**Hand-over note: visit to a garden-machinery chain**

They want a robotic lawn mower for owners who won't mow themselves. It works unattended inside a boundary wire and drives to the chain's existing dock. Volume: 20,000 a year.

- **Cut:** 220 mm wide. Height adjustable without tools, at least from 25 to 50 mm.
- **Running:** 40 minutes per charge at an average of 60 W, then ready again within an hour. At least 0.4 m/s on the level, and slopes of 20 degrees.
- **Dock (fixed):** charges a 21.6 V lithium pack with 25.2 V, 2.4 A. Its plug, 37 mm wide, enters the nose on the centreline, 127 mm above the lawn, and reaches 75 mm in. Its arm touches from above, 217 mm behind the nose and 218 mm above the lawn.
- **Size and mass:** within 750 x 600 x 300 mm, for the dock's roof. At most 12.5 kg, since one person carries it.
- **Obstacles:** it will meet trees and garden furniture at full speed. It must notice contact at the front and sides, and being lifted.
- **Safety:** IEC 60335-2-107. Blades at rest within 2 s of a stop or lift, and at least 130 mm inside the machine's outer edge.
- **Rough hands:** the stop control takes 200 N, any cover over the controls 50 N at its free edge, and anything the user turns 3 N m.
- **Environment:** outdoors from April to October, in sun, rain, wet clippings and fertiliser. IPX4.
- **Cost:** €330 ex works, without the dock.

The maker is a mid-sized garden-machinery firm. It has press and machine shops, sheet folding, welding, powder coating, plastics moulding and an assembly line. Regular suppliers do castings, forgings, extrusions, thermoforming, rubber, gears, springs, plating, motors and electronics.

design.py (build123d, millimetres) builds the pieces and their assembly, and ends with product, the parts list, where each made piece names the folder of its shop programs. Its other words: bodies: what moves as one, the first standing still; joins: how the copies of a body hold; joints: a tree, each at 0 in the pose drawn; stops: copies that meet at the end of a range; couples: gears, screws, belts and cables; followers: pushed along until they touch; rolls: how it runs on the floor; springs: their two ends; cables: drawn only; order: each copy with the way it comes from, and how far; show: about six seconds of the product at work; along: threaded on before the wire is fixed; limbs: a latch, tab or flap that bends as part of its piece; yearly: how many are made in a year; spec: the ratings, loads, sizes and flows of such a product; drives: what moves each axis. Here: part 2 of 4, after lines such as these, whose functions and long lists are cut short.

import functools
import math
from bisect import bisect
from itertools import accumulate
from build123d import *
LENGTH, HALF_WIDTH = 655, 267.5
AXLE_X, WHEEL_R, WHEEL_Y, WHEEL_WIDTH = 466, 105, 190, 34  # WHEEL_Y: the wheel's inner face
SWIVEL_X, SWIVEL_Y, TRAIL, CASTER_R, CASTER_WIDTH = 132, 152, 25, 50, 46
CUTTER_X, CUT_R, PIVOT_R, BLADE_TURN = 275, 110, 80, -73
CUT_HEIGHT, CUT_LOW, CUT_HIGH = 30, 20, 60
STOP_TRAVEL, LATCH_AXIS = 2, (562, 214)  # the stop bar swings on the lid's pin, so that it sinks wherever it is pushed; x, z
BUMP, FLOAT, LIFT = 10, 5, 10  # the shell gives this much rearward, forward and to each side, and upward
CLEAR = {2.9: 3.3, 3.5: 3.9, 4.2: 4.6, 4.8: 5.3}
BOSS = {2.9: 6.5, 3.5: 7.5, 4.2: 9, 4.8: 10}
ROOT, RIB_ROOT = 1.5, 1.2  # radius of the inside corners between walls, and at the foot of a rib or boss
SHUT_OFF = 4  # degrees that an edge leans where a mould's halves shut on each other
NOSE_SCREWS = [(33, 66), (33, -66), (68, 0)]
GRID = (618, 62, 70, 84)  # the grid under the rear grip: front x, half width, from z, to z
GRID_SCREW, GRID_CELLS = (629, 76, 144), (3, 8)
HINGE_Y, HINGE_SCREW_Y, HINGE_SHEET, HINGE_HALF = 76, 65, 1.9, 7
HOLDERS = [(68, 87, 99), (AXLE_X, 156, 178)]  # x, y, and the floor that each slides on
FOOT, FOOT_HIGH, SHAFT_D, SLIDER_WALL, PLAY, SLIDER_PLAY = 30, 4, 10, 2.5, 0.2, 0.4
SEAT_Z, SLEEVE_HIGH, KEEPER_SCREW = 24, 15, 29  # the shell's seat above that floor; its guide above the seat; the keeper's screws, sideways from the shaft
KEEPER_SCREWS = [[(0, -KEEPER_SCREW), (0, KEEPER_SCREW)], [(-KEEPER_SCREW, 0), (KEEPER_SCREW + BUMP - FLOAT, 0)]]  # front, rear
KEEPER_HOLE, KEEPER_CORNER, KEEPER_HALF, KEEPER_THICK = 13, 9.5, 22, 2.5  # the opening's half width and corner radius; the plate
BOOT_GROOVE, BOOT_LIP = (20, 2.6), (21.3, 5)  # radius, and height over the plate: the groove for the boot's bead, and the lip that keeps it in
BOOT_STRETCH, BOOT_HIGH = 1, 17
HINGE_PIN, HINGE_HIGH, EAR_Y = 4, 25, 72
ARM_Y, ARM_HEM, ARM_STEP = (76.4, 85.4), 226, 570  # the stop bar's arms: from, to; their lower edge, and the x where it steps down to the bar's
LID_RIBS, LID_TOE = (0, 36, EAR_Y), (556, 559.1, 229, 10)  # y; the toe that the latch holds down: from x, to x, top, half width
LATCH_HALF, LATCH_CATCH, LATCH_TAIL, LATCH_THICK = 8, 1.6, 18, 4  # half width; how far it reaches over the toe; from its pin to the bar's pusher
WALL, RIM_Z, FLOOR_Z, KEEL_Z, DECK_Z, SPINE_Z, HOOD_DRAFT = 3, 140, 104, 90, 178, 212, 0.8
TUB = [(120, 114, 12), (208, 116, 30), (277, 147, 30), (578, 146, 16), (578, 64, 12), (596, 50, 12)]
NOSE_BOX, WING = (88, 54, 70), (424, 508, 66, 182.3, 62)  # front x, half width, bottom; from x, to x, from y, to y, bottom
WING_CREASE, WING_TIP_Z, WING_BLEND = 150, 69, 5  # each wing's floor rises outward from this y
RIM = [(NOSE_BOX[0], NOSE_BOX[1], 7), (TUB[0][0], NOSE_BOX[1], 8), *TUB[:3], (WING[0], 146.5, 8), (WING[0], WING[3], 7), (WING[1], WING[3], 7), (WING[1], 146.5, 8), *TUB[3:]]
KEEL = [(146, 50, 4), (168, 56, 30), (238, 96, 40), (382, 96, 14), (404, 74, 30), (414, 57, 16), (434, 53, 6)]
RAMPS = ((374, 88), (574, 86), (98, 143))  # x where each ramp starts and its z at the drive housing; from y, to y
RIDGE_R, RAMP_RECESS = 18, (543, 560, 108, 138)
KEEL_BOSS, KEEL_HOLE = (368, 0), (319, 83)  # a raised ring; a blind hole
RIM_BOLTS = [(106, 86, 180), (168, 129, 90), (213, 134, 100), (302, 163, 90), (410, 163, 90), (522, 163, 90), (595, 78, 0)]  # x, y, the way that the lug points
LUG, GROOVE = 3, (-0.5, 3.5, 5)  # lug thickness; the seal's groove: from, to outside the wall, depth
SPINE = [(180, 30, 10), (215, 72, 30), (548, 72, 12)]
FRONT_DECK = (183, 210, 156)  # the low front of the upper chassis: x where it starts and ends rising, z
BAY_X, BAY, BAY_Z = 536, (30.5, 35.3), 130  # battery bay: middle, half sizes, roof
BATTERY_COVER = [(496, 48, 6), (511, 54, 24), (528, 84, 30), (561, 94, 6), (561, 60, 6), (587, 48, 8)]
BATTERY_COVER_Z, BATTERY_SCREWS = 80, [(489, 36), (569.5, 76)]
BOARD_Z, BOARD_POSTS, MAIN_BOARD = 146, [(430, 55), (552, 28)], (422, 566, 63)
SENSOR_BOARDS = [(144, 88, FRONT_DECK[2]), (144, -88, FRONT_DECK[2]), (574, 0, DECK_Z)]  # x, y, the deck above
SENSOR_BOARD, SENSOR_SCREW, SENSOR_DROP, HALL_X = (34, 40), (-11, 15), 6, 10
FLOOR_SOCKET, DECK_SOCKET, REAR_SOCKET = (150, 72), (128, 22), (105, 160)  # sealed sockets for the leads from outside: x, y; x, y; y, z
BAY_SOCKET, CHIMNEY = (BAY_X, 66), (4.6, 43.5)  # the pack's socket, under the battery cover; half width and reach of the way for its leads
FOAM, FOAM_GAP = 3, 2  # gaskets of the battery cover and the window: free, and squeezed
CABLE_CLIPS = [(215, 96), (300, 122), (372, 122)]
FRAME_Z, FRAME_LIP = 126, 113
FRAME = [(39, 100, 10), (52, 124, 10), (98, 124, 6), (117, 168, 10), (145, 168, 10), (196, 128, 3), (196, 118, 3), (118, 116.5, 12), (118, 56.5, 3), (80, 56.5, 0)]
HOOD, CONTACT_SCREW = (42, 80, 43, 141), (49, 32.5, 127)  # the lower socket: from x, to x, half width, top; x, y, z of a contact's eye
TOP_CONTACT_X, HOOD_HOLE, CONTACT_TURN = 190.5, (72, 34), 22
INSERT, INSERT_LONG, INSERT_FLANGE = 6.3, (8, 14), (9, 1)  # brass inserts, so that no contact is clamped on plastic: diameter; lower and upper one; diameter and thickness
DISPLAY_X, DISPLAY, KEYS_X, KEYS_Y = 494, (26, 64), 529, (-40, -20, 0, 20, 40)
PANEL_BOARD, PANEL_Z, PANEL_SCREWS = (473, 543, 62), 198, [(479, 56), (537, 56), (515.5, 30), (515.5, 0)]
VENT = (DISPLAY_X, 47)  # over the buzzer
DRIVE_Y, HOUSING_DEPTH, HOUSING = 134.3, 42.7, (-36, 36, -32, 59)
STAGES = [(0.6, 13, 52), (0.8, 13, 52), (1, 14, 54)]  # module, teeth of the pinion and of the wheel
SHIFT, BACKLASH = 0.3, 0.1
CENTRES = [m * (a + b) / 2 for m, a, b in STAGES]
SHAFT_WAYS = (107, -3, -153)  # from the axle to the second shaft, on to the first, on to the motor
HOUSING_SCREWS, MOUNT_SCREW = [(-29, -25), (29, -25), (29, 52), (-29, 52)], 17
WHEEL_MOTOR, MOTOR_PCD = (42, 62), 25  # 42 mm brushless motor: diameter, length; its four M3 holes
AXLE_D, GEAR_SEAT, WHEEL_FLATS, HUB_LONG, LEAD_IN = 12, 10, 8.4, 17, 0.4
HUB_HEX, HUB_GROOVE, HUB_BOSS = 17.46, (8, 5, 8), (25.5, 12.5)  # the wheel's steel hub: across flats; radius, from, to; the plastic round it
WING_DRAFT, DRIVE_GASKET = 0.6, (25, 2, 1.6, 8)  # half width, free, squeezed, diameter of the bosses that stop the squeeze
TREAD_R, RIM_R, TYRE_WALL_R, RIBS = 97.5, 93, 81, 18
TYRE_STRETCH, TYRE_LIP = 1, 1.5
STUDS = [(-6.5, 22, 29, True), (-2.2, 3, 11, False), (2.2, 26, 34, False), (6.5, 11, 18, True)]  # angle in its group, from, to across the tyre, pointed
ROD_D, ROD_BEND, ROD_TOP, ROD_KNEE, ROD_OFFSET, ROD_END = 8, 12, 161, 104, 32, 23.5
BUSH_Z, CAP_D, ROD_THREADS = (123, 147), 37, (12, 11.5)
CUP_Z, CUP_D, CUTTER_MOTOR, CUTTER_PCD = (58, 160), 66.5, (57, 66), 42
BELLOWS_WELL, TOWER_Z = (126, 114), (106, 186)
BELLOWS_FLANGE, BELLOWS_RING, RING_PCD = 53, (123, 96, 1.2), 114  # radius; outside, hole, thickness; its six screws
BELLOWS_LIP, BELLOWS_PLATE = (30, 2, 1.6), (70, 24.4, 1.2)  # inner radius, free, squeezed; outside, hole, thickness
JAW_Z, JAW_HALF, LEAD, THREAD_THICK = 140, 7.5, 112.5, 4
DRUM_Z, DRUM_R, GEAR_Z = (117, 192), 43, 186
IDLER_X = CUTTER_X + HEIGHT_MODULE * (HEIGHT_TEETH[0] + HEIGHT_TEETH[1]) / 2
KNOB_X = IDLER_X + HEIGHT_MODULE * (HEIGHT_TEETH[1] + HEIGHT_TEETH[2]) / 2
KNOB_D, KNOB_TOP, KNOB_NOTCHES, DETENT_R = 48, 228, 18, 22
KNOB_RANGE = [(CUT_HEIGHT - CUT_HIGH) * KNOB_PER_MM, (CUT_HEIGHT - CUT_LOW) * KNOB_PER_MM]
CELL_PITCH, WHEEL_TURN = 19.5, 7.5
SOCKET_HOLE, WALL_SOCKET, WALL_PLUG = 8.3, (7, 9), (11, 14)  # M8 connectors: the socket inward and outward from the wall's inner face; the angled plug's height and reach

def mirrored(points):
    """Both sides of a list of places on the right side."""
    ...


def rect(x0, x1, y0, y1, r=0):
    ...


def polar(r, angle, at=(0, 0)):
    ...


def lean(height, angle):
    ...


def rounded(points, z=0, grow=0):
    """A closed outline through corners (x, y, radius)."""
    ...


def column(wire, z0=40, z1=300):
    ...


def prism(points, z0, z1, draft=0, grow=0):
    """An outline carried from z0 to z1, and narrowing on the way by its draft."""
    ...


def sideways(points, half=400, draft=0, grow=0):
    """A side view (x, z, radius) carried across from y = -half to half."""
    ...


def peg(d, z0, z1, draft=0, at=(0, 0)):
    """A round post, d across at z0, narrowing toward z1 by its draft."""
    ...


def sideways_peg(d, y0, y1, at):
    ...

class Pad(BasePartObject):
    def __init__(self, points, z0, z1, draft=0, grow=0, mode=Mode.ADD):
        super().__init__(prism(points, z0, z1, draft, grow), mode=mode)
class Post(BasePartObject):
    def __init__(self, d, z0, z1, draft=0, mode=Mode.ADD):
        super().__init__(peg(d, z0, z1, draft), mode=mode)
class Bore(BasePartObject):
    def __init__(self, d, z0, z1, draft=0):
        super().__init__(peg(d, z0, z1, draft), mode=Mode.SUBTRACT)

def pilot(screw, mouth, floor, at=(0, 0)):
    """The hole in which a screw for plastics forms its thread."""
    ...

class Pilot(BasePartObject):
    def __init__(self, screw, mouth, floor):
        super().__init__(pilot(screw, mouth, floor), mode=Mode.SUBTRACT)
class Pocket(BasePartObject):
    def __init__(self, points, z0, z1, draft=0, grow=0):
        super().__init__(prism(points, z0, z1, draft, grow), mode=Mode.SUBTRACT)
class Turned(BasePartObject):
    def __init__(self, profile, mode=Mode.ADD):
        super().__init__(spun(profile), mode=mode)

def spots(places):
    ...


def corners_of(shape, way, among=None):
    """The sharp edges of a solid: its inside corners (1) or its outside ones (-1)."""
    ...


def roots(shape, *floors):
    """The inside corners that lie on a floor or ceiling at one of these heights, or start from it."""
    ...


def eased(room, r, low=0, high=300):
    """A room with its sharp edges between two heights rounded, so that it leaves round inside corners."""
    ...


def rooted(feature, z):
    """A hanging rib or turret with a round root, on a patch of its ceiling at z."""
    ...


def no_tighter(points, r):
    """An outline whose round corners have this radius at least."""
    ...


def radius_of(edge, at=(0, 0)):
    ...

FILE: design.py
def make_latch():
    """Holds the lid down. The stop bar pushes its tail; the closing lid pushes its nose aside without moving the bar."""
    tip, high, half = LID_TOE[1] - LATCH_CATCH - LATCH_AXIS[0], LID_TOE[2] - LATCH_AXIS[1], LATCH_THICK / 2
    side_view = [(-half, 0), (0, -half), (LATCH_TAIL + 6, -half, 1), (LATCH_TAIL + 6, half, 1), (half + 0.5, half, 3), (half - 0.5, high + 6, 1.5), (-1, high + 6), (tip, high + 0.8), (tip, high), (-half, high)]
    with BuildPart() as latch:
        for way in (1, -1):
            Pad(side_view, 0, way * LATCH_HALF, 0.55)
            Post(HINGE_PIN + 5, 0, way * LATCH_HALF, 0.55)
        add(sideways_peg(4, -half - 3, 0, (LATCH_TAIL, 0)))  # stands in its spring
        Bore(HINGE_PIN + 0.3, -LATCH_HALF, LATCH_HALF)
    return latch.part


def make_hinge_bracket():
    t, half, r, w = HINGE_SHEET, HINGE_Y - HINGE_SHEET, 2, HINGE_HALF
    with BuildPart() as bracket:
        with BuildSketch(Plane.YZ):
            add(Face(rounded([(-half - t, 40), (-half - t, 0, r + t), (half + t, 0, r + t), (half + t, 40), (half, 40), (half, t, r), (-half, t, r), (-half, 40)])))
        extrude(amount=w, both=True)
        add(sideways([(-w, -1), (w, -1), (w, HINGE_HIGH + 5, 4), (-w, HINGE_HIGH + 5, 4)]), mode=Mode.INTERSECT)
        add(sideways_peg(HINGE_PIN + 0.15, -100, 100, (0, HINGE_HIGH)), mode=Mode.SUBTRACT)
        with spots(mirrored([(0, HINGE_SCREW_Y)])):
            Bore(5.4, -1, 3)
    return bracket.part


def make_hinge_pin():
    with BuildPart() as pin:
        Cylinder(HINGE_PIN / 2, round(2 * ARM_Y[1]) + 8)
    return pin.part


def make_grip_grid():
    x0, half, z0, z1 = GRID
    x1, (rows, columns), (sx, sy, top) = LENGTH - 6, GRID_CELLS, GRID_SCREW
    pitch_x, pitch_y = (x1 - x0 - 2) / rows, (2 * half - 2) / columns
    with BuildPart() as grid:
        Pad(rect(x0, x1, -half, half, 2), z0, z1, 1)
        for side in (1, -1):
            Pad(rect(sx - 6, sx + 6, side * (half - 1.5), side * sy), z0, z0 + 2.5)
            with GridLocations(pitch_x, 0, 2, 1):
                Pad(rect(sx - 1.1, sx + 1.1, side * (half - 1.5), side * (sy - 4)), z0, z1, 1)
        with spots(mirrored([GRID_SCREW])):
            Post(16, z0, top, 0.7)
            Bore(11.4, z0, top - 2.5, 0.7)
            Bore(CLEAR[4.2], z0, top)
        fillet([edge for edge in roots(grid.part, z0 + 2.5) if abs((edge @ 0.5).X - sx) < pitch_x / 2], 0.8)
        with Locations(((x0 + x1) / 2, 0)), GridLocations(pitch_x, pitch_y, rows, columns):
            Pocket(rect(1.1 - pitch_x / 2, pitch_x / 2 - 1.1, 1.1 - pitch_y / 2, pitch_y / 2 - 1.1, 1), z0, z1, -1)
    return grid.part


def make_edge_tab():
    # Bonded inside the skirt's edge, where the leaning wall would trap it in the skirt's mould
    with BuildPart() as tab:
        Pad([(-13, 0), (13, 0), (13, -20, 8), (8, -40, 6), (-8, -40, 6), (-13, -20, 8)], 0, 2.5)
        Pad(rect(-13, 13, -2.5, 0), 2.5, 12, 0.8)
        with Locations((0, -31)):
            Bore(9, 0, 3)
    return tab.part


def make_edge_clip():
    with BuildPart() as clip:
        Pad(rect(-12, 12, -12, 0, 1), 0, 14, 0.8)
        Pocket(rect(-10, 10, -10, -2, 0.5), 0, 14, 0.8)
    return clip.part


# ================================================================ shell holders
SLIDER = (FOOT / 2 + SLIDER_PLAY + SLIDER_WALL, FOOT / 2 + FLOAT + SLIDER_WALL)  # half sizes
POCKET = rect(-SLIDER[0] - FLOAT, SLIDER[0] + BUMP, -SLIDER[1] - SLIDER_PLAY, SLIDER[1] + SLIDER_PLAY, 1)
DRAINS = [(x, y * 0.75) for x, y, _ in POCKET]  # at both ends of the pocket, where the slider sweeps the dirt
KEEPER_Z, HOLDER_TOP = FOOT_HIGH + 0.3, SEAT_Z + SLEEVE_HIGH + LIFT


def make_slider():
    with BuildPart() as slider:
        Pad(rect(-SLIDER[0], SLIDER[0], -SLIDER[1], SLIDER[1], 3), 0, FOOT_HIGH - 1, 0.6)
        Pocket(rect(-SLIDER[0], SLIDER[0], -SLIDER[1], SLIDER[1], 3.5), 0, FOOT_HIGH, -0.6, -SLIDER_WALL)
        with GridLocations(2 * SLIDER[0] - SLIDER_WALL, 30, 2, 2):
            Pad(rect(-0.9, 0.9, -3, 3), FOOT_HIGH - 1, FOOT_HIGH, 3)
    return slider.part


def make_holder():
    with BuildPart() as holder:
        Pad(rect(-FOOT / 2, FOOT / 2, -FOOT / 2, FOOT / 2, 2), 0, FOOT_HIGH - 1)
        with GridLocations(FOOT - 5, FOOT - 5, 2, 2):
            Post(3, FOOT_HIGH - 1, FOOT_HIGH)
        Post(14.2, FOOT_HIGH - 1, SEAT_Z, 0.55)
        Post(SHAFT_D, SEAT_Z, HOLDER_TOP, 0.55)
        Bore(7.8, 0, 3)  # magnet, pressed in
        Bore(7.4, 3, SEAT_Z - 3, 0.55)
        Bore(4.6, SEAT_Z - 3, HOLDER_TOP - 13, 0.55)
        Pilot(4.2, HOLDER_TOP, HOLDER_TOP - 13)
    return holder.part


def make_keeper(screws=KEEPER_SCREWS[0]):
    half, more, (groove, under), (lip, top) = KEEPER_HALF, BUMP - FLOAT, BOOT_GROOVE, BOOT_LIP
    with BuildPart() as keeper:
        Pad(rect(-half, half + more, -half, half, 3), 0, KEEPER_THICK)
        for x, y in screws:
            Pad(rect(min(x, 0) - 4.5, max(x, 0) + 4.5, min(y, 0) - 4.5, max(y, 0) + 4.5, 4), 0, KEEPER_THICK)
        with Locations((0, 0, KEEPER_THICK)):
            Turned([(groove - 1.2, 0), (groove, 0), (groove, under), (lip, under), (lip, top, 1), (groove - 1.1, top, 1)])
        Pocket(rect(-KEEPER_HOLE, KEEPER_HOLE + more, -KEEPER_HOLE, KEEPER_HOLE, KEEPER_CORNER), 0, KEEPER_THICK, -1)
        with spots(screws):
            Bore(CLEAR[3.5], 0, 3)
    return keeper.part


def make_rear_keeper():
    return make_keeper(KEEPER_SCREWS[1])


def make_boot():
    """Centres a holder. Its bead is stretched over the keeper's lip into the groove."""
    bead, cuff, under, top = BOOT_GROOVE[0] - BOOT_STRETCH, BOOT_LIP[0] - BOOT_STRETCH, BOOT_GROOVE[1], BOOT_LIP[1]
    with BuildPart() as boot:
        Turned([(bead, 0), (cuff + 1.6, 0), (cuff + 1.6, top + 2, 2), (8.6, BOOT_HIGH - 1.6, 1), (8.6, BOOT_HIGH), (6.75, BOOT_HIGH), (6.75, BOOT_HIGH - 2.5, 1), (cuff, top + 0.5, 1), (cuff, under), (bead, under, 0.5)])
    return boot.part


# ================================================================ chassis
def lug(bolt):
    """The outline of a bolt's lug on the rim."""
    x, y, way = bolt
    way = way if y > 0 else -way
    corners = [(-15, -15, 0), (7.5, -6, 4), (7.5, 6, 4), (-15, 15, 0)]
    return [(*polar(math.hypot(u, v), way + math.degrees(math.atan2(v, u)), (x, y)), r) for u, v, r in corners]


def wing(side, depth):
    x0, x1, y0, y1, low = WING
    body = prism(rect(x0, x1, side * y0, side * y1, 7), RIM_Z + depth, low + depth, WING_DRAFT, lean(depth, WING_DRAFT) - depth)
    body = body.fillet(WING_BLEND - depth, body.edges().group_by(Axis.Z)[0])
    slope = [(0, low - 1), (side * (WING_CREASE - 5), low - 1), (side * (y1 + 5), WING_TIP_Z + 1), (side * (y1 + 5), 160), (0, 160)]
    return body & prism(slope, x0 - 5, x1 + 5, grow=-depth).transform_shape(Plane.YZ.reverse_transform)


def ramp(depth):
    """All that lies above the ramps ahead of and behind the wings."""
    (front, front_z), (rear, rear_z), _ = RAMPS
    return sideways([(front - 20, FLOOR_Z + 7), (WING[0], front_z), (WING[1], rear_z), (rear + 20, FLOOR_Z + 4), (rear + 20, 130), (front - 20, 130)], grow=-depth)


def tub(depth):
    """The lower chassis as a solid, or the room at a depth inside it."""
    top = RIM_Z + depth
    down = lambda points, z, draft, start=top: prism(points, start, z + depth, draft, -depth + lean(start - RIM_Z, draft) * (start > RIM_Z))
    x0, half, low = NOSE_BOX
    nose = down(rect(x0, 175, -half, half, 7), low - 1, 1.5) & sideways([(60, low), (116, low, 6), (156, KEEL_Z + 2), (190, KEEL_Z + 2), (190, 160), (60, 160)], grow=-depth)
    keel = down(mirrored(no_tighter(KEEL, 10) if depth else KEEL), KEEL_Z, 18, FLOOR_Z + 4)
    parts = [eased(nose, ROOT, high=FLOOR_Z) if depth else nose, keel, wing(1, depth), wing(-1, depth), sideways_peg(2 * (RIDGE_R - depth), -WING[2] - 6, WING[2] + 6, (AXLE_X - 1.5, FLOOR_Z + 2)) & prism(rect(400, 520, -99, 99), 60, FLOOR_Z + 1 + depth)]
    (front, _), (rear, _), (y0, y1) = RAMPS
    ramps = [down(rect(front - 12, rear, side * y0, side * y1, 8), 70, 2, FLOOR_Z + 6) for side in (1, -1)]
    ramps = [(part if depth else rooted(part, FLOOR_Z) & prism(mirrored(TUB), 60, RIM_Z, grow=-1)) & ramp(depth) for part in ramps]
    body = down(mirrored(TUB), FLOOR_Z, 1).fuse(*parts).clean()
    if depth:
        return eased(body.fuse(*ramps).clean(), ROOT, high=RIM_Z)
    return body.fillet(ROOT, corners_of(body, 1)).fuse(*ramps).clean()


def rim_band(z0, z1, inner, outer, draft=0):
    return prism(mirrored(RIM), z0, z1, draft, outer).cut(prism(mirrored(RIM), z0, z1, -draft, inner))


def cup_d(z):
    """The motor cup's outside diameter, with its draft."""
    return CUP_D + 2 * lean(z - CUP_Z[0], 0.55)


TOWER_BORE, TOWER_D = cup_d(TOWER_Z[0] + CUT_HEIGHT - CUT_LOW) + 2 * PLAY, 75.6
BAY_PLAN = rect(BAY_X - BAY[0], BAY_X + BAY[0], -BAY[1], BAY[1], 3)
MOUNT_SCREWS = [(u * MOUNT_SCREW, v * MOUNT_SCREW) for u in (-1, 1) for v in (-1, 1)]
MOUNT_Y = WING[3] + 0.7
RING_Z, RING_SCREWS = BELLOWS_WELL[1] - BELLOWS_LIP[2], [polar(RING_PCD / 2, 30 + 60 * k) for k in range(6)]


def make_lower_chassis():
    (well_d, well_z), band_z = BELLOWS_WELL, RIM_Z - GROOVE[2] - 2.5
    with BuildPart() as chassis:
        add(tub(0))
        Pad(mirrored(RIM), RIM_Z, band_z, 1, GROOVE[1] + 2)
        fillet(roots(chassis.part, band_z), ROOT)
        with BuildPart():
            for bolt in mirrored(RIM_BOLTS):
                Pad(lug(bolt), RIM_Z - LUG, RIM_Z)
            for bolt in mirrored(RIM_BOLTS[2:4]):  # a rib round the edge of the free-standing lugs
                add(prism(lug(bolt), RIM_Z - LUG, RIM_Z - LUG - 4, 1).cut(prism(lug(bolt), RIM_Z - LUG, RIM_Z - LUG - 5, -1, -1.8)))
            add([sideways_peg(50 + 2 * 4.5, side * (WING[3] - 2), side * MOUNT_Y, (AXLE_X, WHEEL_R)) & prism(rect(400, 520, -200, 200), 60, RIM_Z - 11) for side in (1, -1)])
        add(tub(WALL), mode=Mode.SUBTRACT)
        with BuildPart():
            with spots([KEEL_BOSS]):
                Post(12, KEEL_Z, KEEL_Z - 1.5, 5)
                Bore(9, KEEL_Z - 1.5, KEEL_Z, 5)
            with spots([KEEL_HOLE]):
                Post(12, KEEL_Z + 1, KEEL_Z + 11, 1)
        with BuildPart(mode=Mode.SUBTRACT):
            add(rim_band(RIM_Z, RIM_Z - GROOVE[2], GROOVE[0], GROOVE[1], 1))
            with spots(mirrored(RIM_BOLTS)):
                Post(CLEAR[4.8], RIM_Z - LUG, RIM_Z)
            x0, x1, y0, y1 = RAMP_RECESS
            add([prism(rect(x0, x1, side * y0, side * y1, 4), 80, FLOOR_Z, 1).cut(ramp(1)) for side in (1, -1)])
            with spots([KEEL_HOLE]):
                Post(7, KEEL_Z, KEEL_Z + 8, 1)
            # wheel drives: the housing's nose and four screws pass each wing
            add([sideways_peg(d, side * 170, side * 190, (AXLE_X + u, WHEEL_R + v)) for side in (1, -1) for d, (u, v) in [(28.4, (0, 0)), *[(CLEAR[4.2], p) for p in MOUNT_SCREWS]]])
        # cutter: a well for the bellows, and the slotted tower that guides the cup
        with Locations((CUTTER_X, 0)):
            Post(well_d + 2 * WALL, KEEL_Z, DRUM_Z[0], 1)
            add([eased(peg(well_d, KEEL_Z, RING_Z, 1), 1, KEEL_Z + 1), peg(2 * BELLOWS_FLANGE + 0.8, RING_Z, well_z)], mode=Mode.SUBTRACT)
            add([*[peg(BOSS[3.5], well_z + 1, well_z + 10, 1, p) for p in RING_SCREWS], peg(TOWER_D, DRUM_Z[0], TOWER_Z[1], 0.55), peg(TOWER_D - 1, well_z, TOWER_Z[0], 1)])
            fillet([edge for edge in roots(chassis.part, KEEL_Z + WALL, DRUM_Z[0]) if radius_of(edge, (CUTTER_X, 0)) < well_d / 2 + WALL], RIB_ROOT)
            slot = prism(rect(-JAW_HALF - PLAY, JAW_HALF + PLAY, -45, 45), JAW_Z - 5.3 + CUT_LOW - CUT_HEIGHT, TOWER_Z[1], -0.5)
            add([*[pilot(3.5, RING_Z, well_z + 7.5, p) for p in RING_SCREWS], peg(TOWER_BORE, *TOWER_Z, -0.55), slot], mode=Mode.SUBTRACT)
        # battery bay, open from below
        plans = BAY_PLAN, rect(BAY_X - CHIMNEY[0], BAY_X + CHIMNEY[0], 0, CHIMNEY[1], 1)
        add([prism(plan, FLOOR_Z + 1, BAY_Z + WALL, 0.7, WALL + 0.3) for plan in plans])
        add([prism(plan, FLOOR_Z, BAY_Z, 0.7, 0.3) for plan in plans], mode=Mode.SUBTRACT)
        fillet(roots(chassis.part, FLOOR_Z + WALL, BAY_Z), RIB_ROOT)
        # bosses for the battery cover, board posts, open cable clips and holes for sockets
        with BuildPart():
            with spots(mirrored(BATTERY_SCREWS)):
                Post(BOSS[4.2], FLOOR_Z + 1, FLOOR_Z + 15, 1)
            with spots(mirrored(BOARD_POSTS[:1])):
                Post(9, KEEL_Z + 14.5, BOARD_Z, 0.8)
            with spots(mirrored(BOARD_POSTS[1:])):
                Post(BOSS[3.5], BAY_Z + 1, BOARD_Z, 1)
            with spots(mirrored(CABLE_CLIPS)):
                Pad(rect(-1.3, 1.3, -8, 8), FLOOR_Z + 1, FLOOR_Z + 24, 0.7)
                Pocket(rect(-3, 3, -3, 3), FLOOR_Z + 14, FLOOR_Z + 25, -1)
        with BuildPart(mode=Mode.SUBTRACT):
            with spots(mirrored(BATTERY_SCREWS)):
                add(pilot(4.2, FLOOR_Z, FLOOR_Z + 12.5))
            with spots(mirrored(BOARD_POSTS[:1])):
                Post(4.4, KEEL_Z, BOARD_Z - 14, 0.6)
            with spots(mirrored(BOARD_POSTS)):
                add(pilot(3.5, BOARD_Z, BOARD_Z - 10))
            with spots(mirrored([FLOOR_SOCKET])):
                Post(SOCKET_HOLE, FLOOR_Z, FLOOR_Z + WALL)
        fillet([edge for edge in roots(chassis.part, FLOOR_Z + WALL) if (edge @ 0.5).X < BAY_X], RIB_ROOT)
        with spots([BAY_SOCKET]):
            Pocket(socket_plan("battery"), FLOOR_Z, FLOOR_Z + WALL, grow=0.1)
    return chassis.part


def hood(depth):
    """The upper chassis as a solid, or the room at a depth inside it."""
    up = lambda points, z, draft, start=RIM_Z - depth: prism(points, start, z - depth, draft, -depth + lean(depth, draft) * (start < RIM_Z))
    x0, x1, low = FRONT_DECK
    deck = sideways([(40, 100), (40, low), (x0, low, 10), (x1, DECK_Z, 10), (650, DECK_Z), (650, 100)], grow=-depth)
    body = up(mirrored(RIM), DECK_Z + 6, HOOD_DRAFT) & deck
    return body.fuse(up(mirrored(SPINE), SPINE_Z, 2.5, low - 2 - depth), peg(70 - 2 * depth, SPINE_Z - 5, 232 - depth, 4, (CUTTER_X, 0))).clean()


PANE, DISPLAY_HIGH = rect(-DISPLAY[0] / 2, DISPLAY[0] / 2, -DISPLAY[1] / 2, DISPLAY[1] / 2, 2), 7.5
PANE_ROOT = 0.8  # radius of the window's inside corners, which its gasket clears
DETENTS = [polar(DETENT_R, way, (KNOB_X, 0)) for way in (90, 270)]
RING_POCKET = (7.6, 1.2)  # for an O-ring 4 x 1.5 round an M4 screw
KNOB_STOP = 180 + sum(KNOB_RANGE) / 2  # the way from the knob's axis to the post that ends its turn


TOP_CONTACT_Z = SPINE_Z + INSERT_FLANGE[1]


def rear_socket_hole(reach=2):
    return Solid.make_cylinder(SOCKET_HOLE / 2, WALL + 1 + reach, Plane((TUB[3][0] - WALL - 1, *REAR_SOCKET), z_dir=(1, 0, 0)))

def make_upper_chassis():
    under, (hx, hy, _) = SPINE_Z - WALL, HOLDERS[1]
    with BuildPart() as chassis:
        add(hood(0))
        Pad(mirrored(RIM), RIM_Z, RIM_Z + LUG, 1, GROOVE[1] + 2)
        fillet(corners_of(chassis.part, 1), ROOT)
        add([prism(lug(bolt), RIM_Z, RIM_Z + LUG) for bolt in mirrored(RIM_BOLTS)])
        add(eased(hood(WALL), ROOT, RIM_Z), mode=Mode.SUBTRACT)
        add(rim_band(RIM_Z, RIM_Z - 2.3, 0.1, 2.9))  # the tongue that presses the seal
        with spots(mirrored(RIM_BOLTS)):
            Post(BOSS[4.8] + 0.5, RIM_Z, RIM_Z + 20, 1)
            Pilot(4.8, RIM_Z, RIM_Z + 17.5)
        fillet(roots(chassis.part, RIM_Z + LUG), RIB_ROOT)
        # pockets of the rear shell holders
        with BuildPart(), spots(mirrored([(hx, hy)])):
            Pad(POCKET, DECK_Z, DECK_Z + FOOT_HIGH - 1, grow=2.2)
            with spots(KEEPER_SCREWS[1]):
                Post(BOSS[3.5], DECK_Z, DECK_Z + KEEPER_Z, 1)
                Post(BOSS[3.5], DECK_Z - 1, DECK_Z - 6, 1)
        with BuildPart(mode=Mode.SUBTRACT), spots(mirrored([(hx, hy)])):
            with spots(KEEPER_SCREWS[1]):
                add(pilot(3.5, DECK_Z + KEEPER_Z, DECK_Z - 3.6))
            Pad(POCKET, DECK_Z, DECK_Z + KEEPER_Z)
            with spots(DRAINS):
                Pad(rect(-3, 3, -2, 2), DECK_Z, DECK_Z + KEEPER_Z)
        # height drum: a ring that centres it, with ribs that keep it down and a way out for the cable
        with BuildPart():
            with Locations((CUTTER_X, 0)):
                Post(2 * DRUM_R + 0.7, under, DRUM_Z[1] - 4, 0.55)
                with PolarLocations(0, 4):
                    Pad(rect(DRUM_R - 1, DRUM_R + 6, -1.1, 1.1), under + 1, DRUM_Z[1] + 0.8, 0.55)
                Bore(2 * DRUM_R - 4, under, DRUM_Z[1] - 4, -0.55)
                with PolarLocations(DRUM_R, 1, 45):
                    Pocket(rect(-6, 6, -5, 5), under, DRUM_Z[1] - 5, -1)
            with Locations((IDLER_X, 0)):
                Post(10, GEAR_Z - 0.3, under + 1, -0.55)
                with PolarLocations(0, 4):
                    Pad(rect(4, 9, -1, 1), under + 1, GEAR_Z + 8.3, 0.55)
                Pilot(4.2, GEAR_Z - 1, under)
            with Locations((KNOB_X, 0)):
                Post(16, under + 1, GEAR_Z + 11, 1)
                with PolarLocations(15, 1, KNOB_STOP):
                    Pad(rect(-3.5, 3.5, -2, 2, 0.8), SPINE_Z, SPINE_Z + 3)
            with spots(DETENTS):
                Post(8.6, under + 1, SPINE_Z - 17, 1)
        with BuildPart(mode=Mode.SUBTRACT):
            with Locations((KNOB_X, 0)):
                Post(10.1, GEAR_Z + 11, SPINE_Z, -0.55)
                Post(13.5, SPINE_Z - 2.4, SPINE_Z)
                with PolarLocations(KNOB_D / 2 + 3, 9, KNOB_RANGE[0], KNOB_RANGE[1] - KNOB_RANGE[0], endpoint=True):
                    Pad(rect(-1.5, 1.5, -0.5, 0.5), SPINE_Z - 0.4, SPINE_Z)  # a tick for each 5 mm of height
            with spots(DETENTS):
                Post(5, SPINE_Z - 15, SPINE_Z, -0.55)
        fillet(roots(chassis.part, under), RIB_ROOT)
        # control panel, sensor boards and upper contact
        sensor_posts = [((x + u, y + v), deck) for x, y, deck in SENSOR_BOARDS for u, v in mirrored([SENSOR_SCREW])]
        with BuildPart():
            with spots(mirrored(PANEL_SCREWS)):
                Post(BOSS[3.5], PANEL_Z, under + 1, -1)
            for at, deck in sensor_posts:
                with Locations(at):
                    Post(BOSS[2.9], deck - WALL - SENSOR_DROP, deck - 1, -1)
                    Post(BOSS[2.9], deck, deck + 2, 1)
            with Locations((TOP_CONTACT_X, 0)):
                Post(11.5, TOP_CONTACT_Z - INSERT_LONG[1] + 0.5, under + 1, -1)
                with GridLocations(0, TOP_CONTACT[1] + 2.4, 1, 2):
                    Pad(rect(-5, 5, -1, 1), SPINE_Z, TOP_CONTACT_Z + 1.5)  # keep the contact from turning
                crest_x, crest_z = leaf_line()[2]
                Pad(rect(crest_x - 3, crest_x - 1, -5, 5), SPINE_Z, TOP_CONTACT_Z + crest_z - 1 - TOP_CONTACT_TRAVEL, 1)  # ends the contact's travel
        with BuildPart(mode=Mode.SUBTRACT):
            with Locations((DISPLAY_X, 0)):
                Pad(PANE, under, SPINE_Z, grow=0.2)
            with spots([(KEYS_X, y) for y in KEYS_Y]):
                Post(11.4, under, SPINE_Z)
            with spots(mirrored(PANEL_SCREWS)):
                add(pilot(3.5, PANEL_Z, under))
            add([pilot(2.9, deck - WALL - SENSOR_DROP, deck - 0.4, at) for at, deck in sensor_posts])
            with spots(mirrored([DECK_SOCKET])):
                Post(SOCKET_HOLE, FRONT_DECK[2] - WALL, FRONT_DECK[2])
            add(rear_socket_hole())
            with spots([VENT]):
                Post(12.2, under, SPINE_Z)
            with Locations((TOP_CONTACT_X, 0)):
                Post(INSERT - 0.1, TOP_CONTACT_Z - INSERT_LONG[1], SPINE_Z)
    return chassis.part


def make_seal_cord():
    return rim_band(RIM_Z - GROOVE[2], RIM_Z - GROOVE[2] + 4, GROOVE[0] + 0.15, GROOVE[1] - 0.15)


def hood_front(z):
    """The x of the hood's open front, which leans so that the mould's halves shut on a slope."""
    return HOOD[0] + 0.5 - lean(HOOD[3] - z, SHUT_OFF)


def hood_side(z):
    """The y of the hood's inner face."""
    return HOOD[2] - 2.6 - lean(z - FRAME_LIP + 1, 1.5)


def hood_room():
    (x0, x1, _, top), low = HOOD, FRAME_LIP - 1
    return prism(rect(x0 - 8, x1 - 2.5, -hood_side(low), hood_side(low), 1.5), low, top - 2.6, 1.5)


CONTACT_WIRE, CONTACT_EYE, CONTACT_RUN, CONTACT_TRAVEL = 1.2, 2.7, (19, 40, 8), 1.2  # diameter; eye radius; straight, bend angle, straight; 350 MPa at the end of its travel
CONTACT_KNEE = polar(6, CONTACT_RUN[1] - 90, (CONTACT_RUN[0], 6 - CONTACT_EYE))
CONTACTS = [Pos(CONTACT_SCREW[0], side * CONTACT_SCREW[1], CONTACT_SCREW[2]) * Rot(180 * (side > 0), 0, 0) * Rot(0, 0, CONTACT_TURN) for side in (-1, 1)]


def make_front_frame():
    hx, hy, floor = HOLDERS[0]
    x0, x1, half, top = HOOD
    plate, outline = FRAME_Z - WALL, mirrored(FRAME)
    within = prism(outline, floor - 3, FRAME_Z, grow=-1)
    with BuildPart() as frame:
        Pad(outline, FRAME_Z, FRAME_LIP, 1)
        add(eased(prism(no_tighter(outline, 4), plate, FRAME_LIP, -1, -2.6), RIB_ROOT, plate - 1), mode=Mode.SUBTRACT)
        # caster towers, with the braces that run inward from them
        for side in (1, -1):
            for x, y in ((122, 119), (175, 118.8), (98, 121)):
                way = math.degrees(math.atan2(side * (y - SWIVEL_Y), x - SWIVEL_X))
                brace = prism(rect(11, math.hypot(x - SWIVEL_X, y - SWIVEL_Y), -1.1, 1.1, 0.6), plate + 1, FRAME_LIP + 1, 1)
                add(Location((SWIVEL_X, side * SWIVEL_Y), way) * rooted(brace, plate) & within)
        with spots(mirrored([(SWIVEL_X, SWIVEL_Y)])):
            Post(19, *BUSH_Z, 1)
            Bore(11, BUSH_Z[0] + 8, BUSH_Z[1] - 8, 0.55)
            Bore(11.88, BUSH_Z[0], BUSH_Z[0] + 8)
            Bore(11.88, BUSH_Z[1] - 8, BUSH_Z[1])
        with spots(mirrored(RIM_BOLTS[:2])):
            Post(14.6, plate, RIM_Z - LUG, 1)
        fillet(roots(frame.part, FRAME_Z), ROOT)
        # turrets of the front shell holders
        alcove = rect(-6.5, 6.5, -KEEPER_SCREW - 5, KEEPER_SCREW + 5, 3)
        turret = prism(POCKET, floor - 2.6, plate + 1, -0.6, 2.5).fuse(prism(alcove, floor + KEEPER_Z - 2.6, plate + 1, -0.6, 2.4))
        add([rooted(turret, plate).translate(p) & within for p in mirrored([(hx, hy)])])
        with spots(mirrored([(hx, hy - KEEPER_SCREW)])):
            Pad(rect(5, x1 - hx - 2, -3.5, 3.5), plate + 1, FRAME_LIP + 1, 1)  # ties the inner alcove to the lip
        with spots(mirrored([(hx, hy)])):
            add(turret)
            Pad(rect(-2.6, 2.6, -KEEPER_SCREW, KEEPER_SCREW), floor + KEEPER_Z - 1, floor - 2.6, 1)
            with spots(KEEPER_SCREWS[0]):
                Post(BOSS[3.5], floor + KEEPER_Z - 1, floor - 6, 1)
                Pilot(3.5, floor + KEEPER_Z, floor - 3.6)
            add(rooted(peg(26, floor - 1, floor - 10.6, 1), floor - 2.6))
            Bore(21.8, floor - 10.6, floor - 2.6)
            Pocket(POCKET, floor, FRAME_Z, -0.6)
            Pocket(alcove, floor + KEEPER_Z, FRAME_Z, -0.6)
            with spots([(x - math.copysign(3, x), y) for x, y in DRAINS]):
                Bore(5, floor - 2.6, floor)
        with spots(mirrored(RIM_BOLTS[:2])):
            Bore(10.4, FRAME_LIP, RIM_Z - LUG - 2.5, 0.6)
            Bore(CLEAR[4.8], plate, RIM_Z)
        # hood and cheeks of the lower charging socket
        add(Solid.make_loft([rounded(mirrored([(hood_front(z), half - lean(z - plate, 1.5), 2), (x1 - lean(z - plate, 1.5), half - lean(z - plate, 1.5), 4)]), z) for z in (plate, top)], ruled=True))
        for side in (1, -1):
            Pad(rect(x0 + 2, x1 - 2, side * (half - 2.6), side * (half - 0.4)), plate + 1, 100, 0.6)
        add(eased(hood_room(), RIB_ROOT, top - 3), mode=Mode.SUBTRACT)
        eye_top, (_, angle, last) = CONTACT_SCREW[2] + CONTACT_WIRE / 2, CONTACT_RUN
        with spots(mirrored([CONTACT_SCREW])):
            Post(11, eye_top + INSERT_FLANGE[1], top - 1, -1)
            Bore(INSERT - 0.1, eye_top, eye_top + INSERT_LONG[0] + 2)
        backing, end_stop = (6.5, -CONTACT_EYE - CONTACT_WIRE / 2 - 1.6), polar(CONTACT_WIRE / 2 + CONTACT_TRAVEL + 1.5, angle - 90, polar(last - 2, angle, CONTACT_KNEE))
        with Locations(*[(at * Pos(*p)).position for at in CONTACTS for p in (backing, end_stop)]):
            Post(3, -CONTACT_WIRE / 2, top - 1 - CONTACT_SCREW[2], -1)  # one keeps the wire from turning on its screw, the other ends its travel
        with spots([NOSE_SCREWS[2]]):
            Bore(10, top - 3, top)
        with spots(mirrored([HOOD_HOLE])):
            Bore(9, top - 4, top)  # passes the lead's ring terminal
    return frame.part


def cover_flange():
    (fx, fy), (rx, ry) = BATTERY_SCREWS
    return mirrored([(fx - 5.5, fy - 7, 0), (fx - 5.5, fy + 6, 4), (493, 50, 2), (509, 56.5, 24), (526, 86, 30), (563, 96.5, 4), (rx + 6, ry + 6, 4), (rx + 6, 60, 4), (590, 50, 8)])


def make_battery_cover():
    top = FLOOR_Z - FOAM_GAP
    with BuildPart() as cover:
        Pad(mirrored(BATTERY_COVER), top, BATTERY_COVER_Z, 4)
        Pad(cover_flange(), top - 2.5, top)
        Pocket(mirrored(BATTERY_COVER), top, BATTERY_COVER_Z + 2.5, 4, -2.5)
        with Locations((BAY_X, 0)), GridLocations(CELL_PITCH, 70, 2, 2):
            Pad(rect(-5, 5, -1, 1), BATTERY_COVER_Z + 1, top, 0.55)  # cradle for the pack
        fillet(corners_of(cover.part, 1), RIB_ROOT)
        with spots(mirrored(BATTERY_SCREWS)):
            Post(8, top, FLOOR_Z)
            Bore(CLEAR[4.2], top - 3, FLOOR_Z)
    return cover.part


def make_battery_gasket():
    with BuildPart() as gasket:
        Pad(cover_flange(), 0, FOAM)
        Pocket(mirrored(BATTERY_COVER), 0, FOAM, grow=-3)
        with spots(mirrored(BATTERY_SCREWS)):
            Bore(8.2, 0, FOAM)
    return gasket.part


CELLS = [(u * CELL_PITCH, v * CELL_PITCH / 2) for u, v in ((-1, -1), (-1, 1), (0, 1), (0, -1), (1, -1), (1, 1))]  # in series


def make_cell_holder():
    with BuildPart() as holder:
        Pad(rect(-1.5 * CELL_PITCH - 1.2, 1.5 * CELL_PITCH + 1.2, -CELL_PITCH - 1.2, CELL_PITCH + 1.2, 10.5), 0, 8, 0.6)
        with spots(CELLS):
            Bore(18.7, 0, 8, -0.55)  # 18650 cell
        with GridLocations(CELL_PITCH, 0, 2, 1):
            Post(12.2, -1.5, 0)
            Bore(5, -1.5, 8, -0.55)
    return holder.part


KEYPAD_SQUEEZE = (0.6, 0.8)  # below, above


def make_keypad():
    under = SPINE_Z - WALL - PANEL_Z
    with BuildPart() as keypad:
        Pad(rect(-9, 9, -50, 50, 3), -KEYPAD_SQUEEZE[0], under + KEYPAD_SQUEEZE[1], 1)  # its wall is the seal, squeezed between board and chassis
        Pocket(rect(-7.4, 7.4, -48.4, 48.4, 2), -KEYPAD_SQUEEZE[0], under + KEYPAD_SQUEEZE[1] - 1.1, 1)
        with spots([(0, y) for y in KEYS_Y]):
            Post(11, under, under + 5, 2)
            Post(4, under, 5.5 + KEYPAD_SQUEEZE[1], 2)  # stands 0.5 clear of its switch, once the wall is squeezed
    return keypad.part


def make_display_window():
    with BuildPart() as window:
        Pad(PANE, 0, 1.5, grow=4)
        Pad(PANE, 1.5, SPINE_Z - PANEL_Z - DISPLAY_HIGH, 1)
        Pocket(no_tighter(PANE, 2.6), 0, SPINE_Z - PANEL_Z - DISPLAY_HIGH - 1.5, 1, -1.5)
        fillet(corners_of(window.part, 1), PANE_ROOT)
    return window.part


def make_display_gasket():
    with BuildPart() as gasket:
        Pad(PANE, 0, FOAM, grow=4)
        Pocket(PANE, 0, FOAM, grow=PANE_ROOT)
    return gasket.part


def board(outline, holes, d):
    with BuildPart() as bare:
        Pad(outline, 0, 1.6)
        with spots(holes):
            Bore(d, 0, 1.6)
    return bare.part


def make_main_board():
    x0, x1, half = MAIN_BOARD
    return board(rect(0, x1 - x0, -half, half), [(x - x0, y) for x, y in mirrored(BOARD_POSTS)], 3.8)


def make_panel_board():
    x0, x1, half = PANEL_BOARD
    return board(rect(0, x1 - x0, -half, half), [(x - x0, y) for x, y in mirrored(PANEL_SCREWS)], 3.8)


def make_sensor_board():
    a, b = SENSOR_BOARD
    return board(rect(-a / 2, a / 2, -b / 2, b / 2), mirrored([SENSOR_SCREW]), 3.2)


def swept(corners, d, radius):
    """Round wire bent through corners."""
    ps, edges = [Vector(p) for p in corners], []
    start = ps[0]
    for a, p, b in zip(ps, ps[1:], ps[2:]):
        u, v = (a - p).normalized(), (b - p).normalized()
        back = radius / math.tan(math.radians(u.get_angle(v)) / 2)
        edges += [Edge.make_line(start, p + u * back), Edge.make_tangent_arc(p + u * back, -u, p + v * back)]
        start = p + v * back
    return wire_along([*edges, Edge.make_line(start, ps[-1])], d)


def wire_along(edges, d):
    return Solid.sweep(Face(Wire.make_circle(d / 2, Plane(edges[0] @ 0, z_dir=edges[0] % 0))), Wire(edges))


def make_lower_contact():
    """A wire with an eye for its screw; two of them make a funnel for the dock's lower plug."""
    first, _, last = CONTACT_RUN
    eye = Edge.make_three_point_arc(polar(CONTACT_EYE, 82), polar(CONTACT_EYE, 180), (0, -CONTACT_EYE))
    bend = Edge.make_tangent_arc((first, -CONTACT_EYE), (1, 0), CONTACT_KNEE)
    return wire_along([Edge.make_line(eye @ 0 - (eye % 0) * 4, eye @ 0), eye, Edge.make_line(eye @ 1, bend @ 0), bend, Edge.make_line(bend @ 1, bend @ 1 + (bend % 1) * last)], CONTACT_WIRE)


TOP_CONTACT = (0.38, 14, 5.5, (6, 19), (20.5, -45), 3)  # thickness, width, tail; flat and bend, flat and bend, last flat
TOP_CONTACT_TRAVEL = 4  # 7 N and 470 MPa at its end


def leaf_line():
    """x, z along the middle of the upper contact: tail, knee, crest and tip."""
    t, _, tail, (flat, up), (rise, down), last = TOP_CONTACT
    backs = [(2 + t / 2) * math.tan(math.radians(abs(a)) / 2) for a in (up, down)]
    knee = (flat + backs[0], t / 2)
    crest = polar(rise + sum(backs), up, knee)
    return [(-tail, t / 2), knee, crest, polar(last + backs[1], up + down, crest)]


def make_upper_contact():
    t, wide, _, (_, up), (_, down), _ = TOP_CONTACT
    r, line = 2 + t / 2, leaf_line()
    ways = [0, up / 2, up + down / 2, up + down]
    spread = [1, 1 / math.cos(math.radians(up / 2)), 1 / math.cos(math.radians(down / 2)), 1]
    face = lambda side: [(*polar(side * t / 2 * k, way + 90, p), radius) for p, way, k, radius in zip(line, ways, spread, (0, r - side * t / 2, r + side * t / 2, 0))]
    with BuildPart() as contact:
        add(sideways([*face(1), *face(-1)[::-1]], wide / 2))
        Bore(4.3, -1, 2)
    return contact.part


# ================================================================ wheel drives
def gear_outline(module, teeth, shift=0, backlash=BACKLASH):
    """Involute teeth at 20 degrees, the first on +x."""
    pitch, angle = module * teeth / 2, math.radians(20)
    base, tip, root = pitch * math.cos(angle), pitch + module * (1 + shift), pitch - module * (1.25 - shift)
    involute = lambda r: math.tan(math.acos(base / r)) - math.acos(base / r)
    half = lambda r: math.degrees((module * (math.pi / 2 + 2 * shift * math.tan(angle)) - backlash) / (2 * pitch) + involute(pitch) - involute(max(r, base)))
    start, edges = max(base, root), []
    radii = [start + (tip - start) * f for f in (0, 0.45, 1)]
    for k in range(teeth):
        a = 360 * k / teeth
        rise, fall = [polar(r, a - half(r)) for r in radii], [polar(r, a + half(r)) for r in radii[::-1]]
        feet = [polar(root, a - half(root)), polar(root, a + half(root)), polar(root, a + 360 / teeth - half(root))]
        flanks = [Edge.make_three_point_arc(*rise), Edge.make_line(rise[2], fall[0]), Edge.make_three_point_arc(*fall)]
        edges += [Edge.make_line(feet[0], rise[0]), *flanks, Edge.make_line(fall[2], feet[1])] if start > root else flanks
        edges.append(Edge.make_line(feet[1], feet[2]))
    return Wire(edges)


class Teeth(BasePartObject):
    def __init__(self, module, teeth, z0, z1, shift=0, backlash=BACKLASH, mode=Mode.ADD):
        super().__init__(column(gear_outline(module, teeth, shift, backlash), z0, z1), mode=mode)


def meshing(turn, teeth, way, other):
    """How a gear stands that meshes with one turned by turn; way leads from that one to it."""
    return way + 180 - 180 / other + (way - turn) * teeth / other


def flatted(d, across_flat, z0, z1, draft=0):
    """A round seat with one flat, on +y."""
    return peg(d, z0, z1, draft) & prism(rect(-d, d, -d, across_flat - d / 2), z0, z1, draft)


def two_flats(d, across_flats, z0, z1, draft=0):
    return peg(d, z0, z1, draft) & prism(rect(-d, d, -across_flats / 2, across_flats / 2), z0, z1, draft)


SECOND_SHAFT = polar(CENTRES[2], SHAFT_WAYS[0])
FIRST_SHAFT = polar(CENTRES[1], SHAFT_WAYS[1], SECOND_SHAFT)
MOTOR_SHAFT = polar(CENTRES[0], SHAFT_WAYS[2], FIRST_SHAFT)
MOTOR_SCREWS = [polar(MOTOR_PCD / 2, 85 + 90 * k) for k in range(4)]
END_WALL, COVER_THICK = HOUSING_DEPTH - 3, 3.5
FIRST_GEAR, SECOND_WHEEL, PINION, OUTPUT_GEAR = (2, 7.5, 15.5), (8, 16), (7.7, 28), (17, 27)  # from, to along the axle
FIRST_RECESS = (4.2, 12.6, 2.6)  # in the first gear's web: from, to radius, depth
JOURNAL, JOURNAL_D, PINION_GROOVE = 7, 5, (5.5, 11, 13)  # length; diameter; radius, from, to
PINION_BUSH, BUSH_SEAT = (8, 11, 1), 7.92  # outside, flange, its thickness; the hole that it is pressed into
HOUSING_SEAT, COVER_SEAT, MOTOR_PILOT = (27.94, END_WALL - 8, END_WALL), (21.94, -0.25, 7), 12.05  # bored for a 6001 and a 608 bearing: diameter, from, to
LAND = Pos(0, 0, WING[3] - WALL - lean(RIM_Z - WHEEL_R, WING_DRAFT) - DRIVE_GASKET[2] - DRIVE_Y) * Rot(WING_DRAFT, 0, 0)  # the gasket's face leans as the chassis wall does
GASKET_PLAN = rect(-DRIVE_GASKET[0], DRIVE_GASKET[0], -DRIVE_GASKET[0], DRIVE_GASKET[0], 6)


def notched(x0, x1, y0, y1, by):
    """A rectangle with a block standing in each corner."""
    corners = [(x0, y0, 1, 1), (x1, y0, -1, 1), (x1, y1, -1, -1), (x0, y1, 1, -1)]
    return [p for x, y, u, v in corners for p in [(x, y + v * by, 1.5), (x + u * by, y + v * by, 4), (x + u * by, y, 1.5)][::u * v]]


HOUSING_ROOM = notched(HOUSING[0] + 2.3, HOUSING[1] - 2.3, HOUSING[2] + 2.3, HOUSING[3] - 2.3, 8.7)


def make_gear_housing():
    with BuildPart() as housing:
        Pad(rect(*HOUSING, 7), 0, HOUSING_DEPTH, 0.6)
        Pocket(HOUSING_ROOM, 0, END_WALL, 0.6)
        with spots(HOUSING_SCREWS):
            Pilot(3.5, 0, 12)
            Bore(5.4, 14, HOUSING_DEPTH, -0.6)
        Post(33.5, END_WALL + 1, END_WALL - 8, 1)
        with Locations(LAND):
            Pad(GASKET_PLAN, -1, 0, grow=0.2)
            with spots(MOUNT_SCREWS):
                Post(DRIVE_GASKET[3], 0, DRIVE_GASKET[2])
        Post(28, HOUSING_DEPTH, HOUSING_DEPTH + 6.8, 1)
        Bore(*HOUSING_SEAT)
        Bore(HOUSING_SEAT[0] + 2 * LEAD_IN, HOUSING_SEAT[1], HOUSING_SEAT[1] + 1, 45)
        Bore(22, END_WALL, END_WALL + 7.3)  # 12 x 22 x 7 lip seal
        Bore(13, END_WALL, HOUSING_DEPTH + 7)
        with spots(MOUNT_SCREWS):
            Post(BOSS[4.2], END_WALL + 1, OUTPUT_GEAR[1] + 0.8, 1)
            Pilot(4.2, HOUSING_DEPTH + 2.5, OUTPUT_GEAR[1] + 3.3)
        with spots([SECOND_SHAFT]):
            Post(13, END_WALL + 1, PINION[1] + 0.2 + PINION_BUSH[2], 1)
            Bore(BUSH_SEAT, PINION[1], PINION[1] + JOURNAL + 0.5)
            Bore(5.4, PINION[1] + 9.5, HOUSING_DEPTH, -0.6)
        with spots([FIRST_SHAFT]):
            Post(8.4, END_WALL + 1, FIRST_GEAR[2] + 0.2, 1)
            Bore(3.05, FIRST_GEAR[2], 27)
            Bore(3, 29, HOUSING_DEPTH, -0.6)
        fillet([edge for edge in roots(housing.part, END_WALL) if radius_of(edge) > HOUSING_SEAT[0] / 2 + 1], 1)  # the bearing's seat stays square
    return housing.part


def make_gear_cover():
    with BuildPart() as cover:
        Pad(rect(*HOUSING, 7), 0, -COVER_THICK, 1)
        for points in (rect(-20, 20, HOUSING[2] + 2.4, HOUSING[2] + 3.6), rect(HOUSING[0] + 2.4, HOUSING[0] + 4, -18, 12), rect(HOUSING[1] - 4, HOUSING[1] - 2.4, -18, 12), rect(2, 22, HOUSING[3] - 4, HOUSING[3] - 2.4)):
            Pad(points, 0, 1.5)  # lips that locate it in the housing
        Post(27, 0, 7, 1)
        with spots([SECOND_SHAFT]):
            Post(12.6, 0, PINION[0] - 0.2 - PINION_BUSH[2], 1)
            Bore(BUSH_SEAT, 0, PINION[0])
        with spots([FIRST_SHAFT]):
            Post(7, 0, FIRST_GEAR[0] - 0.2)
            Bore(3.05, -2, FIRST_GEAR[0])
        Bore(*COVER_SEAT)
        Bore(COVER_SEAT[0] + 2 * LEAD_IN, COVER_SEAT[2], COVER_SEAT[2] - 1, 45)
        Bore(15, -0.9, 0)
        with spots([MOTOR_SHAFT]):
            Bore(MOTOR_PILOT, -COVER_THICK, 0)
            with spots([MOTOR_SCREWS[0], MOTOR_SCREWS[1], MOTOR_SCREWS[3]]):
                Bore(3.3, -COVER_THICK, 0)
                Bore(6.8, 0, -1.75, 45)
        with spots(HOUSING_SCREWS):
            Bore(CLEAR[3.5], -COVER_THICK, 0)
    return cover.part


def make_first_gear():
    (z0, z1, z2), (hub, rim, deep) = FIRST_GEAR, FIRST_RECESS
    with BuildPart() as gear:
        Teeth(STAGES[0][0], STAGES[0][2], z0, z1, -SHIFT)
        Turned([(hub, z0), (rim, z0), (rim - 0.2, z0 + deep), (hub + 0.2, z0 + deep)], mode=Mode.SUBTRACT)
        Teeth(STAGES[1][0], STAGES[1][1], z1, z2, SHIFT)
        Bore(3.2, z0, z2 + 1)
    return gear.part


def make_second_wheel():
    (z0, z1), pinion = SECOND_WHEEL, make_second_pinion()
    with BuildPart() as wheel:
        Teeth(STAGES[1][0], STAGES[1][2], z0, z1, -SHIFT)
        Turned([(10.8, z0), (17, z0), (16.8, z0 + 5.2), (11, z0 + 5.2)], mode=Mode.SUBTRACT)
        add(pinion, mode=Mode.SUBTRACT)  # moulded over the pinion's teeth and into their groove
    return wheel.part


def make_second_pinion():
    (z0, z1), (r, *groove), journal = (PINION[0] - JOURNAL, PINION[1] + JOURNAL), PINION_GROOVE, JOURNAL_D / 2
    with BuildPart() as pinion:
        Teeth(STAGES[2][0], STAGES[2][1], *PINION, SHIFT)
        Turned([(0, z0), (journal - 0.3, z0), (journal, z0 + 0.3), (journal, z1 - 0.3), (journal - 0.3, z1), (0, z1)])
        Turned(rect(r, 10, *groove), mode=Mode.SUBTRACT)
    return pinion.part


def make_output_gear():
    with BuildPart() as gear:
        Teeth(STAGES[2][0], STAGES[2][2], *OUTPUT_GEAR, -SHIFT)
        Bore(GEAR_SEAT, *OUTPUT_GEAR)
        for z, way in zip(OUTPUT_GEAR, (1, -1)):
            Bore(GEAR_SEAT + 2 * LEAD_IN, z, z + way, 45)
        Pocket(rect(-1.5, 1.5, 0, GEAR_SEAT / 2 + 1.4), *OUTPUT_GEAR)  # DIN 6885 keyway
    return gear.part


WHEEL_Z = WHEEL_Y - DRIVE_Y
AXLE_STEPS = [(8, 0), (GEAR_SEAT + 0.02, 7), (15, OUTPUT_GEAR[1]), (AXLE_D, END_WALL - 8), (8, WHEEL_Z + HUB_LONG - 0.8), (0, WHEEL_Z + 31)]  # diameter from z on
KEYWAY, FLATS_END, WASHER_Z = (OUTPUT_GEAR[0] + 0.5, OUTPUT_GEAR[1] - 1.5, 1.8), AXLE_STEPS[-2][1], WHEEL_Z + HUB_LONG  # the nut clamps the steel hub against the shoulders of the flats


def axle_profile():
    """r, z along the axle, with its lead-ins."""
    points = [(3.5, 0), (4, 0.5)]
    for (before, _), (d, z) in zip(AXLE_STEPS, AXLE_STEPS[1:]):
        points += [(before / 2, z), (d / 2 - 0.4, z), (d / 2, z + 0.4)] if d > before else [(before / 2, z - 0.4 - 0.4 * (not d)), (before / 2 - 0.4 - 0.4 * (not d), z), (d / 2, z)]
    return points


def make_axle():
    z0, z1, deep = KEYWAY
    with BuildPart() as axle:
        Turned([(0, 0), *axle_profile()])
        with BuildSketch(Plane.XZ.offset(deep - GEAR_SEAT / 2)):
            with Locations((0, (z0 + z1) / 2)):
                SlotOverall(z1 - z0, 3, rotation=90)
        extrude(amount=-3, mode=Mode.SUBTRACT)
        with PolarLocations(0, 2):
            Pocket(rect(-6, 6, WHEEL_FLATS / 2, 7), WHEEL_Z, FLATS_END)
    return axle.part


def make_drive_gasket():
    _, thick, _, boss = DRIVE_GASKET
    with BuildPart() as gasket:
        Pad(GASKET_PLAN, 0, thick)
        Bore(28.6, 0, thick)
        with spots(MOUNT_SCREWS):
            Bore(boss + 0.6, 0, thick)
    return gasket.part


def make_wheel_hub(bored=True):
    r, *groove = HUB_GROOVE
    with BuildPart() as hub:
        with BuildSketch():
            RegularPolygon(HUB_HEX / 2, 6, major_radius=False)
        extrude(amount=HUB_LONG)
        Turned(rect(r, HUB_HEX, *groove), mode=Mode.SUBTRACT)
        if bored:
            add(two_flats(AXLE_D + 0.05, WHEEL_FLATS + 0.05, 0, HUB_LONG), mode=Mode.SUBTRACT)
    return hub.part


def make_wheel():
    hub = make_wheel_hub(bored=False)
    with BuildPart() as wheel:
        Post(2 * (RIM_R - TYRE_LIP), 0, TYRE_LIP)
        Post(2 * RIM_R, TYRE_LIP, WHEEL_WIDTH - 4, 0.55)
        Bore(2 * RIM_R - 6, WALL, WHEEL_WIDTH, -0.55)
        Post(2 * TYRE_WALL_R, WALL, WHEEL_WIDTH, 0.55)
        Bore(2 * TYRE_WALL_R - 6, WALL, WHEEL_WIDTH, -0.55)
        with PolarLocations(0, RIBS):
            Pad(rect(20, RIM_R - 1.5, -1.3, 1.3), WALL - 1, WHEEL_WIDTH - 4.5, 0.55)
        Post(44, WALL, WHEEL_WIDTH - 3, 0.55)
        Bore(38.2, WALL, WHEEL_WIDTH, -0.55)
        with PolarLocations(0, 6):
            Pad(rect(7, 20, -1.2, 1.2), WALL - 1, HUB_BOSS[1] - 1, 0.55)
        Post(HUB_BOSS[0], WALL, HUB_BOSS[1], 0.55)
        fillet(roots(wheel.part, WALL), RIB_ROOT)
        add(hub, mode=Mode.SUBTRACT)  # moulded over the hub's hexagon and into its groove
    return wheel.part


def stud_places():
    return [(360 * k / RIBS + angle, z0, z1, pointed) for k in range(RIBS) for angle, z0, z1, pointed in STUDS]


def stud_outline(pointed):
    if pointed:
        return [(TREAD_R - 1, -2.7), (WHEEL_R - 5, -2.7, 5), (WHEEL_R - 1.2, -0.9), (WHEEL_R - 1.2, 0.9), (WHEEL_R - 5, 2.7, 5), (TREAD_R - 1, 2.7)]
    return [(TREAD_R - 1, -3.1), (WHEEL_R - 0.03, -2.6), (WHEEL_R - 0.03, 2.6), (TREAD_R - 1, 3.1)]


def make_tyre():
    side, bore = WHEEL_WIDTH - 4, RIM_R - TYRE_STRETCH
    with BuildPart() as tyre:
        Turned([(bore, 0), (TREAD_R, 0), (TREAD_R, WHEEL_WIDTH), (TYRE_WALL_R, WHEEL_WIDTH), (TYRE_WALL_R, side), (bore - 0.3, side)])
        with PolarLocations(0, 6, 40):
            Pad(rect(bore - 1, bore + 1, -3, 3), 0, TYRE_LIP)  # lips that hook behind the rim
        add([prism(stud_outline(pointed), z0, z1).rotate(Axis.Z, angle) for angle, z0, z1, pointed in stud_places()])
        key = [polar(r, a) for r, a in ((83, 1.3), (89, 1.2), (89.6, 10), (89, 18.8), (83, 18.7), (83.6, 10))]
        with PolarLocations(0, 6):
            Pad(key, side + 1, side - 7, 1)  # keys between the wheel's ribs
    return tyre.part


BEAD_Z = HUB_LONG + 0.1 - (WHEEL_WIDTH - 3)


def make_wheel_cap():
    with BuildPart() as cap:
        Turned([(0, 3), (21.5, 3, 1), (21.5, 0), (19.2, 0), (19.1, -2.5), (17.8, -2.5), (17.7, 1), (0, 1)])
        Turned([(11.45, 1), (11.65, BEAD_Z), (11.15, BEAD_Z - 0.6), (11.15, BEAD_Z - 1), (11.9, BEAD_Z - 2.6), (12.7, BEAD_Z - 2.6), (13, 1)])  # its bead, ramped both ways, snaps behind the wheel's washer
    return cap.part


# ================================================================ casters
ROD_PATH = [(0, 0, ROD_TOP), (0, 0, ROD_KNEE), (0, -ROD_OFFSET, ROD_KNEE), (TRAIL, -ROD_OFFSET, CASTER_R), (TRAIL, ROD_END, CASTER_R)]
ROD_SLANT = math.degrees(math.atan2(TRAIL, ROD_KNEE - CASTER_R))
STEM_PIN_Z, AXLE_PIN_Y, ROD_PIN = BUSH_Z[0] - 4.35, -14.25, 2.5


def make_caster_rod():
    with BuildPart() as rod:
        add(swept(ROD_PATH, ROD_D, ROD_BEND))
        add(sideways_peg(ROD_PIN, -6, 6, (0, STEM_PIN_Z)), mode=Mode.SUBTRACT)
        add(peg(ROD_PIN, -6, 6).rotate(Axis.Y, -ROD_SLANT).translate((TRAIL, AXLE_PIN_Y, CASTER_R)), mode=Mode.SUBTRACT)
    return rod.part
